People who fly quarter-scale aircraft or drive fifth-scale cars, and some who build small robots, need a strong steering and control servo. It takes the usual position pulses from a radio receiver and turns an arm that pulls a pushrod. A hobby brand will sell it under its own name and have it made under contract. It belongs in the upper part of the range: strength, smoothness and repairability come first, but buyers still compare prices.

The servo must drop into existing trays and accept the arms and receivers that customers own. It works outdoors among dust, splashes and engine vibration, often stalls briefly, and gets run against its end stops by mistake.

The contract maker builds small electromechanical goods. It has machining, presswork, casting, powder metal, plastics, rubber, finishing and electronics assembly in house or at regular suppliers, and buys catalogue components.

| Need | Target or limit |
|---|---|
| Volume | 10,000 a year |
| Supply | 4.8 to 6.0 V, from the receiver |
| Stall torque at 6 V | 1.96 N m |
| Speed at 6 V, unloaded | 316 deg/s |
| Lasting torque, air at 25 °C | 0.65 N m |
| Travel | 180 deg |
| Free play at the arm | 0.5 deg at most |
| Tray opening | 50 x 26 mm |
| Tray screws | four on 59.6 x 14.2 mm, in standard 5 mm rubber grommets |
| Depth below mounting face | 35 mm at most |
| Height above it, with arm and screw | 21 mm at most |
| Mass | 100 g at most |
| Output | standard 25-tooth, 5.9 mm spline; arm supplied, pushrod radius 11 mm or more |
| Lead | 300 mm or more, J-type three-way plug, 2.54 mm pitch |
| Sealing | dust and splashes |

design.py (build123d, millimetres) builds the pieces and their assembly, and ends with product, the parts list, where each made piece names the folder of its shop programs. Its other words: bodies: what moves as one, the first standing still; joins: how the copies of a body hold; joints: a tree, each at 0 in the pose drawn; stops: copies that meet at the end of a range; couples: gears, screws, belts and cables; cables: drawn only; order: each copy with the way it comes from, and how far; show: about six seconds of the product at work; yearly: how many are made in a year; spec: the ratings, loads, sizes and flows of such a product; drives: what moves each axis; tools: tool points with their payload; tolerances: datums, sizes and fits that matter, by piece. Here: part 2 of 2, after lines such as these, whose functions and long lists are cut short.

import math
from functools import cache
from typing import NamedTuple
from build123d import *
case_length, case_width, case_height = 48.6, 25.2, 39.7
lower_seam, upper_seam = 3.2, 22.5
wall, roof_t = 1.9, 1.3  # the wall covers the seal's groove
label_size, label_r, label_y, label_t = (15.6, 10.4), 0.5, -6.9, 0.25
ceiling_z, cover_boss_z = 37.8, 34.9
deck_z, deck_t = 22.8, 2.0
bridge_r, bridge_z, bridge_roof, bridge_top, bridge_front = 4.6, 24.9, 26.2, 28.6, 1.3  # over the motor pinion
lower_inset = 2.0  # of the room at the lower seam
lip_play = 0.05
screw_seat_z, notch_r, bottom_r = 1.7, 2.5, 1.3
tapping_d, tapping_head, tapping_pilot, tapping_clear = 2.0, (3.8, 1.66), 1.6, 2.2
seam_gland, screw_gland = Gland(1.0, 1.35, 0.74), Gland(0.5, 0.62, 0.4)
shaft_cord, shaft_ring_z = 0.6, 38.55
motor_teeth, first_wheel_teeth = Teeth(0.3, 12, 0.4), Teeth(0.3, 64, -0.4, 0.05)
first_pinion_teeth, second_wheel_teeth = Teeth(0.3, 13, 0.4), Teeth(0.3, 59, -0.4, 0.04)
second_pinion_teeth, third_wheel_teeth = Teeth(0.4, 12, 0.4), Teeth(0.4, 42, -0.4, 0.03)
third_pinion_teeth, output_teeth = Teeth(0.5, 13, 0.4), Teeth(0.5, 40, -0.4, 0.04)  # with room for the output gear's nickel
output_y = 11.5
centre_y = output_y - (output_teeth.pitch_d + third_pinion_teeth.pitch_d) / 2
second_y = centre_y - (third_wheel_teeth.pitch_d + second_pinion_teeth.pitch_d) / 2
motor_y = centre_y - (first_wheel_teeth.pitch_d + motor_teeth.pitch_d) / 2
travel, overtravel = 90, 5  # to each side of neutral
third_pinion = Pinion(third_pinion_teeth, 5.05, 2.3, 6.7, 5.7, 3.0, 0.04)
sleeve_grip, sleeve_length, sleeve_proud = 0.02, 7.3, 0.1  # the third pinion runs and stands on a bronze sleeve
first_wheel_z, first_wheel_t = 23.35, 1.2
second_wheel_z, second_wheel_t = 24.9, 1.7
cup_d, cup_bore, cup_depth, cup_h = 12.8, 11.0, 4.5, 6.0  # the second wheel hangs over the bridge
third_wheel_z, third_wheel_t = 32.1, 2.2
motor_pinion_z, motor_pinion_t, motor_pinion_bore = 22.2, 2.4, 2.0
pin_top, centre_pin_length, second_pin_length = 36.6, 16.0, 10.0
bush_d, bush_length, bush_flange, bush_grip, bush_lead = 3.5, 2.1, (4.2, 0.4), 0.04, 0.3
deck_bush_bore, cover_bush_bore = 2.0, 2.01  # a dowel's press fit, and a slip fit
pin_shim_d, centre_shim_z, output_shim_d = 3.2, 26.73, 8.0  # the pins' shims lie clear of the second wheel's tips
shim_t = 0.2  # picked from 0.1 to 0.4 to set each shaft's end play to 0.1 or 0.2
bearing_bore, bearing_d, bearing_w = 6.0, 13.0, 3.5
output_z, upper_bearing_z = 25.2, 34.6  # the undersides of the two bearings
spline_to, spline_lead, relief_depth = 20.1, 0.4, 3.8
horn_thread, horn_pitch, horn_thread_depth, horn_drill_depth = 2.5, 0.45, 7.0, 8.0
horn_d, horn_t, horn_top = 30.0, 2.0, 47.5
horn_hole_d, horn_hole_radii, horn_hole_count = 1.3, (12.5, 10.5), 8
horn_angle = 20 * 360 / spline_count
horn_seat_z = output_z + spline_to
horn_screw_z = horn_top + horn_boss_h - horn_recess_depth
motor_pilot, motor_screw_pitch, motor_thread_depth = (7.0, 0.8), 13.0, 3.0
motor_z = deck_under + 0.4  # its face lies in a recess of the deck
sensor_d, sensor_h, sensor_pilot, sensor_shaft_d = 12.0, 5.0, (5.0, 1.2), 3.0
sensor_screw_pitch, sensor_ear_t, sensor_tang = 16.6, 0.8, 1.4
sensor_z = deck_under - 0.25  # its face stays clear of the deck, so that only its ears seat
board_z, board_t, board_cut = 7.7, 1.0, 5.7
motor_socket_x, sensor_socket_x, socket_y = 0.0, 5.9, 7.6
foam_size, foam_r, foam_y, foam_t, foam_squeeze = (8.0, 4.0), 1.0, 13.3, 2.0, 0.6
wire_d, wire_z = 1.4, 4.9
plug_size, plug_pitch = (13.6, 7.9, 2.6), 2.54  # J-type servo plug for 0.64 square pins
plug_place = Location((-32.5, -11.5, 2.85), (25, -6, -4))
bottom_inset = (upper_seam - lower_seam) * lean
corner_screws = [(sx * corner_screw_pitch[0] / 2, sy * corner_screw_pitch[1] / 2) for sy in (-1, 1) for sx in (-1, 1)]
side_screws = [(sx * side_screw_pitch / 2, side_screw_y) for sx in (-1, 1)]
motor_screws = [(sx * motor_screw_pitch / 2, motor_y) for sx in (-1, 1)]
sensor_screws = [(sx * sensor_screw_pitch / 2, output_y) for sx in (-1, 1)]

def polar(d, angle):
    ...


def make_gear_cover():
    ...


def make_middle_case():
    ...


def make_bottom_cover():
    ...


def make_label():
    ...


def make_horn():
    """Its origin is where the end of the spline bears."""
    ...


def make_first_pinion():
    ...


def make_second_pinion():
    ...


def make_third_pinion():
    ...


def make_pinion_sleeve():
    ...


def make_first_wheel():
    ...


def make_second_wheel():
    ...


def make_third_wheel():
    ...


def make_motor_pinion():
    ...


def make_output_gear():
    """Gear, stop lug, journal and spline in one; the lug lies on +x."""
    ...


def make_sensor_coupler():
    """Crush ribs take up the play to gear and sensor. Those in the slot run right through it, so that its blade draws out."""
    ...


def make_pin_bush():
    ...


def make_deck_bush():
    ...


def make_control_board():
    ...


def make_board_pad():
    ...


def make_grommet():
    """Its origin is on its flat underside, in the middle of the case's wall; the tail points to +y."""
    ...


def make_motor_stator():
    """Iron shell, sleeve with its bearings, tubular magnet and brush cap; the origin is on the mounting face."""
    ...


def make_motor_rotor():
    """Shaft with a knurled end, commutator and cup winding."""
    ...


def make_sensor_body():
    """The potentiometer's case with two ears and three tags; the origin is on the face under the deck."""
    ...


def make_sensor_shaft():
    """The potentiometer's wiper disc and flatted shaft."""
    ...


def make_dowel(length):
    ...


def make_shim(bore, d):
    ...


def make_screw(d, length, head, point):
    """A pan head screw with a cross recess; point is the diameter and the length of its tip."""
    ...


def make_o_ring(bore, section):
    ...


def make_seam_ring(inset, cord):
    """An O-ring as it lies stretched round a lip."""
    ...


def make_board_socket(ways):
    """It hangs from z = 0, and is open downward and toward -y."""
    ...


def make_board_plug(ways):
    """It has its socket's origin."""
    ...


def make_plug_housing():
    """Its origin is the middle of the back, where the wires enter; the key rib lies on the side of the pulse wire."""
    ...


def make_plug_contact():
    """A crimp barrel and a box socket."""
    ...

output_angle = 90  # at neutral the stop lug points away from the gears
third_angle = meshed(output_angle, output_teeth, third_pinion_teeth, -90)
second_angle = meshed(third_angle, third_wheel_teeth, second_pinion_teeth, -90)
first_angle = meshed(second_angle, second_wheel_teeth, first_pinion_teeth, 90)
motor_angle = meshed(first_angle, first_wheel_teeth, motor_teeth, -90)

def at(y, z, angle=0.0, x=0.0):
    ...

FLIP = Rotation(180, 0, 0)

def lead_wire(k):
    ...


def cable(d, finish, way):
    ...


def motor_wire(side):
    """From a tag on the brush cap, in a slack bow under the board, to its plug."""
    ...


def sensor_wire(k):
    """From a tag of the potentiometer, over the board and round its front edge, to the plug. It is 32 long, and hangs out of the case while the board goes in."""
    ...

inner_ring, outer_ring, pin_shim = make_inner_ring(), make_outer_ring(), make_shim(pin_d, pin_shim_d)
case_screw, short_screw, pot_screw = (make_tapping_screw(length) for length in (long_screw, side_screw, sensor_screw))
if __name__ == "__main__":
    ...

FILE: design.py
    motor_screw, screw_ring = make_screw(1.6, 4, (3.2, 1.3), (1.2, 0.2)), make_o_ring(tapping_d, screw_gland.cord)
    assembly = Compound(children=[
        at(0, 0) * make_middle_case(),  # Middle case-1
        at(0, 0) * make_gear_cover(),  # Gear cover-1
        at(0, 0) * make_bottom_cover(),  # Bottom cover-1
        at(label_y, case_height) * make_label(),  # Label-1
        at(output_y, horn_seat_z, output_angle + horn_angle) * make_horn(),  # Horn-1
        at(output_y, horn_screw_z, 10) * make_screw(horn_thread, 8, (5.0, 2.1), (1.9, 0.3)),  # Horn screw-1
        at(output_y, output_z, output_angle) * make_output_gear(),  # Output gear-1
        at(output_y, output_z + relief_depth, output_angle) * make_sensor_coupler(),  # Sensor coupler-1
        *[at(output_y, z) * inner_ring for z in (output_z, upper_bearing_z)],  # Bearing inner ring
        *[at(output_y, z) * outer_ring for z in (output_z, upper_bearing_z)],  # Bearing outer ring
        at(centre_y, third_wheel_z + third_wheel_t, third_angle) * FLIP * make_third_wheel(),  # Third wheel-1
        at(centre_y, third_wheel_z, third_angle) * FLIP * make_third_pinion(),  # Third pinion-1
        at(centre_y, third_wheel_z - third_pinion.face - sleeve_proud) * make_pinion_sleeve(),  # Pinion sleeve-1
        at(second_y, second_wheel_z, second_angle) * make_second_wheel(),  # Second wheel-1
        at(second_y, second_wheel_z + cup_h, second_angle) * make_second_pinion(),  # Second pinion-1
        at(centre_y, first_wheel_z, first_angle) * make_first_wheel(),  # First wheel-1
        at(centre_y, first_wheel_z + first_wheel_t, first_angle) * make_first_pinion(),  # First pinion-1
        at(centre_y, centre_shim_z) * pin_shim,  # Shim-1
        at(second_y, bridge_top + bush_flange[1] + 0.05) * pin_shim,  # Shim-2
        at(output_y, output_z - shim_t) * make_shim(bearing_bore, output_shim_d),  # Output shim-1
        at(centre_y, pin_top - centre_pin_length) * make_dowel(centre_pin_length),  # Centre pin-1
        at(second_y, pin_top - second_pin_length) * make_dowel(second_pin_length),  # Second pin-1
        *[at(y, z) * make_deck_bush() for y, z in ((centre_y, deck_z), (second_y, bridge_top))],  # Deck bush
        *[at(y, cover_boss_z) * FLIP * make_pin_bush() for y in (centre_y, second_y)],  # Pin bush
        at(motor_y, motor_z) * make_motor_stator(),  # Motor stator-1
        at(motor_y, motor_z) * make_motor_rotor(),  # Motor rotor-1
        at(motor_y, motor_pinion_z, motor_angle) * make_motor_pinion(),  # Motor pinion-1
        *[at(y, deck_z, x=x) * motor_screw for x, y in motor_screws],  # Motor screw
        at(output_y, sensor_z) * make_sensor_body(),  # Potentiometer body-1
        at(output_y, sensor_z, output_angle) * make_sensor_shaft(),  # Potentiometer shaft-1
        *[at(y, sensor_z - sensor_h - sensor_ear_t, x=x) * FLIP * pot_screw for x, y in sensor_screws],  # Sensor screw
        at(0, board_z) * make_control_board(),  # Control board-1
        at(socket_y, board_z, x=motor_socket_x) * make_board_socket(2),  # Motor socket-1
        at(socket_y, board_z, x=motor_socket_x) * make_board_plug(2),  # Motor plug-1
        at(socket_y, board_z, x=sensor_socket_x) * make_board_socket(3),  # Sensor socket-1
        at(socket_y, board_z, x=sensor_socket_x) * make_board_plug(3),  # Sensor plug-1
        at(foam_y, board_z - foam_t) * make_board_pad(),  # Board pad-1
        at((case_length - lower_inset - bottom_inset) / 2, lower_seam) * make_grommet(),  # Grommet-1
        at(0, upper_seam - seam_gland.depth / 2) * make_seam_ring(wall + lip_play, seam_gland.cord),  # Upper seam seal-1
        at(0, lower_seam - seam_gland.depth / 2) * make_seam_ring(lower_inset + lip_play, seam_gland.cord),  # Lower seam seal-1
        at(output_y, shaft_ring_z) * make_o_ring(bearing_bore - 0.1, shaft_cord),  # Shaft seal-1
        *[at(y, screw_seat_z + screw_gland.depth / 2, x=x) * screw_ring for x, y in corner_screws + side_screws],  # Screw seal
        *[at(y, screw_seat_z, x=x) * FLIP * case_screw for x, y in corner_screws],  # Case screw
        *[at(y, screw_seat_z, x=x) * FLIP * short_screw for x, y in side_screws],  # Side screw
        plug_place * make_plug_housing(),  # Plug housing-1
        *[plug_place * Pos(0, k * plug_pitch, 0) * make_plug_contact() for k in (-1, 0, 1)],  # Plug contact
    ])  # fmt: skip


def copies(name, count):
    return [f"{name}-{k + 1}" for k in range(count)]


def put(names, way, distance):
    return {"put": [names] if isinstance(names, str) else names, "from": way, "travel": distance}


def shaft(name, y, z):
    return {"name": name, "type": "hinge", "on": "frame", "moves": name, "at": [0, y, z], "axis": [0, 0, 1]}


pushrod_hole = list(Vector(*polar(2 * horn_hole_radii[0], output_angle + horn_angle - 90), horn_top) + Vector(0, output_y, 0))
UP, DOWN = [0, 0, 1], [0, 0, -1]
MOTOR = "coreless DC motor 17 x 20, 6 V, 2.8 A and 11 mN m at stall, 14400 rpm, winding to 125 C, knurled shaft"
SENSOR = "rotary potentiometer 12 mm, 5k linear, 220 deg"
BEARING = "ball bearing L-1360, open, 6x13x3.5"
MOTOR_PLUG, SENSOR_PLUG = "Pico-EZmate socket and plug, 2-way, 1.2 pitch, 3 A", "Pico-EZmate socket and plug, 3-way, 1.2 pitch, 2 A"
PLUG = "J-type servo plug, 3-way, 2.54 pitch, 3 A"
HARDENED = {"material": "bearing steel 100Cr6", "finish": "steel"}
CONNECTOR = {"material": "PBT-GF30", "grams": 0.03}
NITRILE = {"material": "rubber NBR", "finish": "black rubber"}

product = {
    "name": "Large-scale digital servo",
    "yearly": 10000,
    "pieces": {
        "Gear cover": {"folder": "gear_cover", "material": "PA6-GF30", "finish": "#3e3e42 plastic"},
        "Middle case": {"folder": "middle_case", "material": "PA6-GF30", "finish": "#333335 plastic"},
        "Bottom cover": {"folder": "bottom_cover", "material": "PA6-GF30", "finish": "#3e3e42 plastic"},
        "Label": {"folder": "label", "material": "PET", "finish": "#4a4046 plastic"},
        "Horn": {"folder": "horn", "material": "aluminium 7075-T6", "finish": "aluminium"},
        # Before it is plated, the output gear's pores are sealed with resin
        "Output gear": {"folder": "output_gear", "material": "sintered steel", "finish": "nickel",
                        "threads": [{"male": False, "d": horn_thread, "pitch": horn_pitch, "from": [0, 0, spline_to], "to": [0, 0, spline_to - horn_thread_depth]}]},
        "Third pinion": {"folder": "third_pinion", "material": "case-hardening steel 16MnCr5", "finish": "steel"},
        "Pinion sleeve": {"folder": "pinion_sleeve", "material": "phosphor bronze", "finish": "bronze"},
        # Flanks at stall and at the lasting torque: third wheel 1380 and 800 MPa, induction-hardened; second wheel 880 and 510 MPa, tempered bar
        "Third wheel": {"folder": "third_wheel", "material": "alloy steel 42CrMo4", "finish": "steel"},
        "Second pinion": {"folder": "second_pinion", "material": "case-hardening steel 16MnCr5", "finish": "steel"},
        "Second wheel": {"folder": "second_wheel", "material": "alloy steel 42CrMo4", "finish": "steel"},
        "First pinion": {"folder": "first_pinion", "material": "case-hardening steel 16MnCr5", "finish": "steel"},
        "First wheel": {"folder": "first_wheel", "material": "aluminium 7075-T6", "finish": "aluminium"},
        "Motor pinion": {"folder": "motor_pinion", "material": "brass C360", "finish": "brass"},
        "Pin bush": {"folder": "pin_bush", "material": "brass C360", "finish": "brass"},
        "Deck bush": {"folder": "deck_bush", "material": "brass C360", "finish": "brass"},
        "Sensor coupler": {"folder": "sensor_coupler", "material": "acetal (POM)", "finish": "white plastic"},
        "Control board": {"folder": "control_board", "material": "FR4", "finish": "green"},
        "Board pad": {"folder": "board_pad", "material": "foam", "finish": "black foam"},
        "Grommet": {"folder": "grommet", **NITRILE},
        "Motor stator": {"bought": MOTOR, "material": "steel", "finish": "nickel", "grams": 20,
                         "threads": [{"male": False, "d": 1.6, "pitch": 0.35, "from": [x, 0, 0], "to": [x, 0, -motor_thread_depth]} for x, _ in motor_screws]},
        "Motor rotor": {"bought": MOTOR, "material": "copper", "finish": "copper", "grams": 3},
        "Potentiometer body": {"bought": SENSOR, "material": "PBT-GF30", "finish": "#2f7a45 plastic", "grams": 1.4},
        "Potentiometer shaft": {"bought": SENSOR, "material": "brass", "finish": "nickel", "grams": 0.8},
        "Bearing inner ring": {"bought": BEARING, **HARDENED, "grams": 0.55},
        "Bearing outer ring": {"bought": BEARING, **HARDENED, "grams": 1.35},
        "Centre pin": {"bought": "hardened dowel pin ISO 8734 2x16", **HARDENED},
        "Second pin": {"bought": "hardened dowel pin ISO 8734 2x10", **HARDENED},
        "Shim": {"bought": "shim washer 2x3.2x0.2", "material": "stainless steel 304", "finish": "steel"},
        "Output shim": {"bought": "shim washer 6x8x0.2", "material": "stainless steel 304", "finish": "steel"},
        # Horn and motor screws have a locking patch on the thread
        "Horn screw": {"bought": "ISO7045 M2.5x8", "finish": "blackened steel"},
        "Motor screw": {"bought": "ISO7045 M1.6x4"},
        "Case screw": {"bought": "TAPPING 2x30"},
        "Side screw": {"bought": "TAPPING 2x8"},
        "Sensor screw": {"bought": "TAPPING 2x6"},
        "Upper seam seal": {"bought": "O-ring 36.5 x 1 NBR", **NITRILE},
        "Lower seam seal": {"bought": "O-ring 36.5 x 1 NBR", **NITRILE},
        "Shaft seal": {"bought": "ORING 5.9x0.6", **NITRILE},
        "Screw seal": {"bought": "ORING 2x0.5", **NITRILE},
        "Motor socket": {"bought": MOTOR_PLUG, **CONNECTOR, "finish": "#e4dcc4 plastic"},
        "Motor plug": {"bought": MOTOR_PLUG, **CONNECTOR, "finish": "black plastic"},
        "Sensor socket": {"bought": SENSOR_PLUG, **CONNECTOR, "finish": "#e4dcc4 plastic"},
        "Sensor plug": {"bought": SENSOR_PLUG, **CONNECTOR, "finish": "black plastic"},
        "Plug housing": {"bought": PLUG, "material": "PBT-GF30", "finish": "#4c4c50 plastic", "grams": 0.25},
        "Plug contact": {"bought": PLUG, "material": "phosphor bronze", "finish": "gold", "grams": 0.08},
    },
    "bodies": {
        "frame": ["Middle case-1"],
        "output": ["Output gear-1", "Sensor coupler-1", "Potentiometer shaft-1", "Bearing outer ring-1", "Bearing inner ring-2", "Horn-1", "Horn screw-1"],
        "third gear": ["Third wheel-1", "Third pinion-1", "Pinion sleeve-1"],
        "second gear": ["Second wheel-1", "Second pinion-1"],
        "first gear": ["First wheel-1", "First pinion-1"],
        "rotor": ["Motor rotor-1", "Motor pinion-1"],
    },
    "joins": [
        # Each pinion's turned-down teeth key it in its wheel
        ["First pinion-1", "First wheel-1", "press"],
        ["Second pinion-1", "Second wheel-1", "press"],
        ["Third pinion-1", "Third wheel-1", "press"],
        ["Pinion sleeve-1", "Third pinion-1", "press"],  # the press closes its bore by 0.015, so it is reamed through once more
        ["Motor pinion-1", "Motor rotor-1", "press"],
        ["Horn-1", "Output gear-1", "press"],
        ["Sensor coupler-1", "Output gear-1", "press"],
        ["Potentiometer shaft-1", "Sensor coupler-1", "press"],
        ["Bearing outer ring-1", "Output gear-1", "press"],
        ["Bearing inner ring-1", "Middle case-1", "press"],
        ["Bearing outer ring-2", "Gear cover-1", "press"],
        *[[bush, "Middle case-1", "press"] for bush in copies("Deck bush", 2)],
        *[[bush, "Gear cover-1", "press"] for bush in copies("Pin bush", 2)],
        ["Centre pin-1", "Deck bush-1", "press"],
        ["Second pin-1", "Deck bush-2", "press"],
        ["Motor socket-1", "Control board-1", "solder"],
        ["Sensor socket-1", "Control board-1", "solder"],
        ["Label-1", "Gear cover-1", "glue"],
        ["Board pad-1", "Control board-1", "glue"],
    ],
    "joints": [
        {**shaft("output", output_y, upper_bearing_z), "range": [-travel, travel]},
        shaft("third gear", centre_y, third_wheel_z),
        shaft("second gear", second_y, second_wheel_z + cup_h),
        shaft("first gear", centre_y, first_wheel_z + first_wheel_t),
        shaft("rotor", motor_y, motor_z),
    ],
    "stops": [{"joint": "output", "at": side * (travel + overtravel), "between": ["Output gear-1", "Gear cover-1"]} for side in (-1, 1)],
    # Teeth, pins and bearings carry a synthetic lithium grease with PTFE, NLGI 1, for a friction of 0.1 or less
    "couples": [
        {"follows": "third gear", "drive": "output", "ratio": -output_teeth.count / third_pinion_teeth.count, "between": ["Third pinion-1", "Output gear-1"]},
        {"follows": "second gear", "drive": "third gear", "ratio": -third_wheel_teeth.count / second_pinion_teeth.count, "between": ["Second pinion-1", "Third wheel-1"]},
        {"follows": "first gear", "drive": "second gear", "ratio": -second_wheel_teeth.count / first_pinion_teeth.count, "between": ["First pinion-1", "Second wheel-1"]},
        {"follows": "rotor", "drive": "first gear", "ratio": -first_wheel_teeth.count / motor_teeth.count, "between": ["Motor pinion-1", "First wheel-1"]},
    ],
    # Behind lead and bridge the motor stalls at 2.64 A: 10.2 mN m x 260.7 x 0.77 = 2.05 N m, for the rated 1.96; 14400 rpm / 260.7 = 331 deg/s, for the rated 316.
    # Turning against 0.65 N m takes 0.86 A, smooth at 40 kHz with slow decay: 2.1 W hot x 42 K/W brings the winding to 115 C in air at 25; holding it, to 70 C
    "drives": [{"joint": "output", "by": ["Motor stator-1", "Motor rotor-1"], "rated": 0.65, "peak": 1.96, "speed": 316, "brake": False}],
    "tools": [{"on": "Horn-1", "at": pushrod_hole, "payload_kg": 5.3}],
    # Rails:   4.8 to 6.0 V, 2.7 A at stall, from the receiver through the plug and the red and black wires (22 AWG) to J1.
    #          3.3 V, 10 mA, from the regulator U2, for the controller U1 and the potentiometer.
    # Motor:   MOSFET bridge with the gate drivers U3 and U4, from socket J2 through the motor's plug and two wires (28 AWG, PTFE).
    #          U1 reads the current on the shunt R3, holds it to 2.7 A, and cuts it back to 0.85 A when its heat count runs out, after 3 s of stall.
    #          In hot air, which it tells by its own thermometer, it cuts back to 0.8 A. Past 90 deg it reverses the motor at 2.7 A, whatever the heat count, until the arm stops or for 25 ms at most.
    # Sensor:  potentiometer on socket J3 through its plug and three wires (30 AWG); its wiper goes to U1's converter. An open wiper brakes the motor.
    # Command: pulses on the white wire, 1.52 ms at neutral, to U1. There is no holding brake or stop button: pulling the plug cuts the drive.
    "cables": [
        *[cable(wire_d, finish, lead_wire(k)) for k, finish in ((-1, "black plastic"), (0, "#c8323c plastic"), (1, "white plastic"))],
        *[cable(0.8, finish, motor_wire(side)) for side, finish in ((-1, "black plastic"), (1, "#c8323c plastic"))],
        *[cable(0.7, finish, sensor_wire(k)) for k, finish in ((-1, "#c8323c plastic"), (0, "white plastic"), (1, "black plastic"))],
    ],
    "order": [
        {"put": ["Middle case-1"]},
        put(copies("Deck bush", 2), UP, 10),
        {"group": "first gear", "steps": [{"put": ["First wheel-1"]}, put("First pinion-1", UP, 6)]},
        put("@first gear", [1, 0, 0], 26),
        put(["Centre pin-1", "Second pin-1"], UP, 12),
        {"group": "motor", "steps": [{"put": ["Motor stator-1", "Motor rotor-1"]}, put("Motor pinion-1", UP, 6)]},
        put("@motor", DOWN, 26),
        put(copies("Motor screw", 2), UP, 20),
        put(["Potentiometer body-1", "Potentiometer shaft-1"], DOWN, 32),
        put(copies("Sensor screw", 2), DOWN, 22),
        put("Shim-2", UP, 10),
        {"group": "second gear", "steps": [{"put": ["Second wheel-1"]}, put("Second pinion-1", UP, 6)]},
        put("@second gear", UP, 15),
        {"group": "output", "steps": [
            {"put": ["Output gear-1"]},
            put("Sensor coupler-1", DOWN, 8),
            put(["Bearing inner ring-1", "Bearing outer ring-1"], DOWN, 6),
        ]},
        put("Output shim-1", UP, 10),
        put("@output", UP, 14),
        put("Shim-1", UP, 20),
        {"group": "third gear", "steps": [{"put": ["Third wheel-1"]}, put("Third pinion-1", DOWN, 6), put("Pinion sleeve-1", DOWN, 10)]},
        put("@third gear", UP, 20),
        put("Upper seam seal-1", UP, 26),
        {"group": "cover", "steps": [
            {"put": ["Gear cover-1"]},
            put(copies("Pin bush", 2), DOWN, 18),
            put("Shaft seal-1", DOWN, 18),
            put(["Bearing inner ring-2", "Bearing outer ring-2"], DOWN, 18),
        ]},
        put("@cover", UP, 26),
        {"group": "board", "steps": [{"put": ["Control board-1"]}, put(["Motor socket-1", "Sensor socket-1"], DOWN, 6), put("Board pad-1", DOWN, 6)]},
        put("@board", DOWN, 16),
        put(["Motor plug-1", "Sensor plug-1"], DOWN, 8),
        put("Grommet-1", DOWN, 8),
        {"group": "bottom", "steps": [{"put": ["Bottom cover-1"]}, put("Lower seam seal-1", UP, 6), put(copies("Screw seal", 6), DOWN, 4)]},
        put("@bottom", DOWN, 8),
        put(copies("Case screw", 4) + copies("Side screw", 2), DOWN, 34),
        put("Label-1", UP, 10),
        put("Horn-1", UP, 8),
        put("Horn screw-1", UP, 12),
        put(["Plug housing-1", *copies("Plug contact", 3)], UP, 10),
    ],
    "show": [
        {"move": {"output": travel}, "seconds": 1.0},
        {"move": {"output": -travel}, "seconds": 1.6},
        {"move": {"output": 45}, "seconds": 1.2},
        {"move": {"output": -45}, "seconds": 1.0},
        {"move": {"output": 0}, "seconds": 1.0},
    ],
    # Only the deck bush's grip holds a pin at its height
    "tolerances": {"Deck bush": {"features": [{"at": [0, 0, -bush_length / 2], "d": deck_bush_bore, "size": "H5"}]}},
    "spec": {"grams": 96, "volts": 6, "loads": [{"joint": "output", "newton_metres": 1.96}]},
}  # fmt: skip
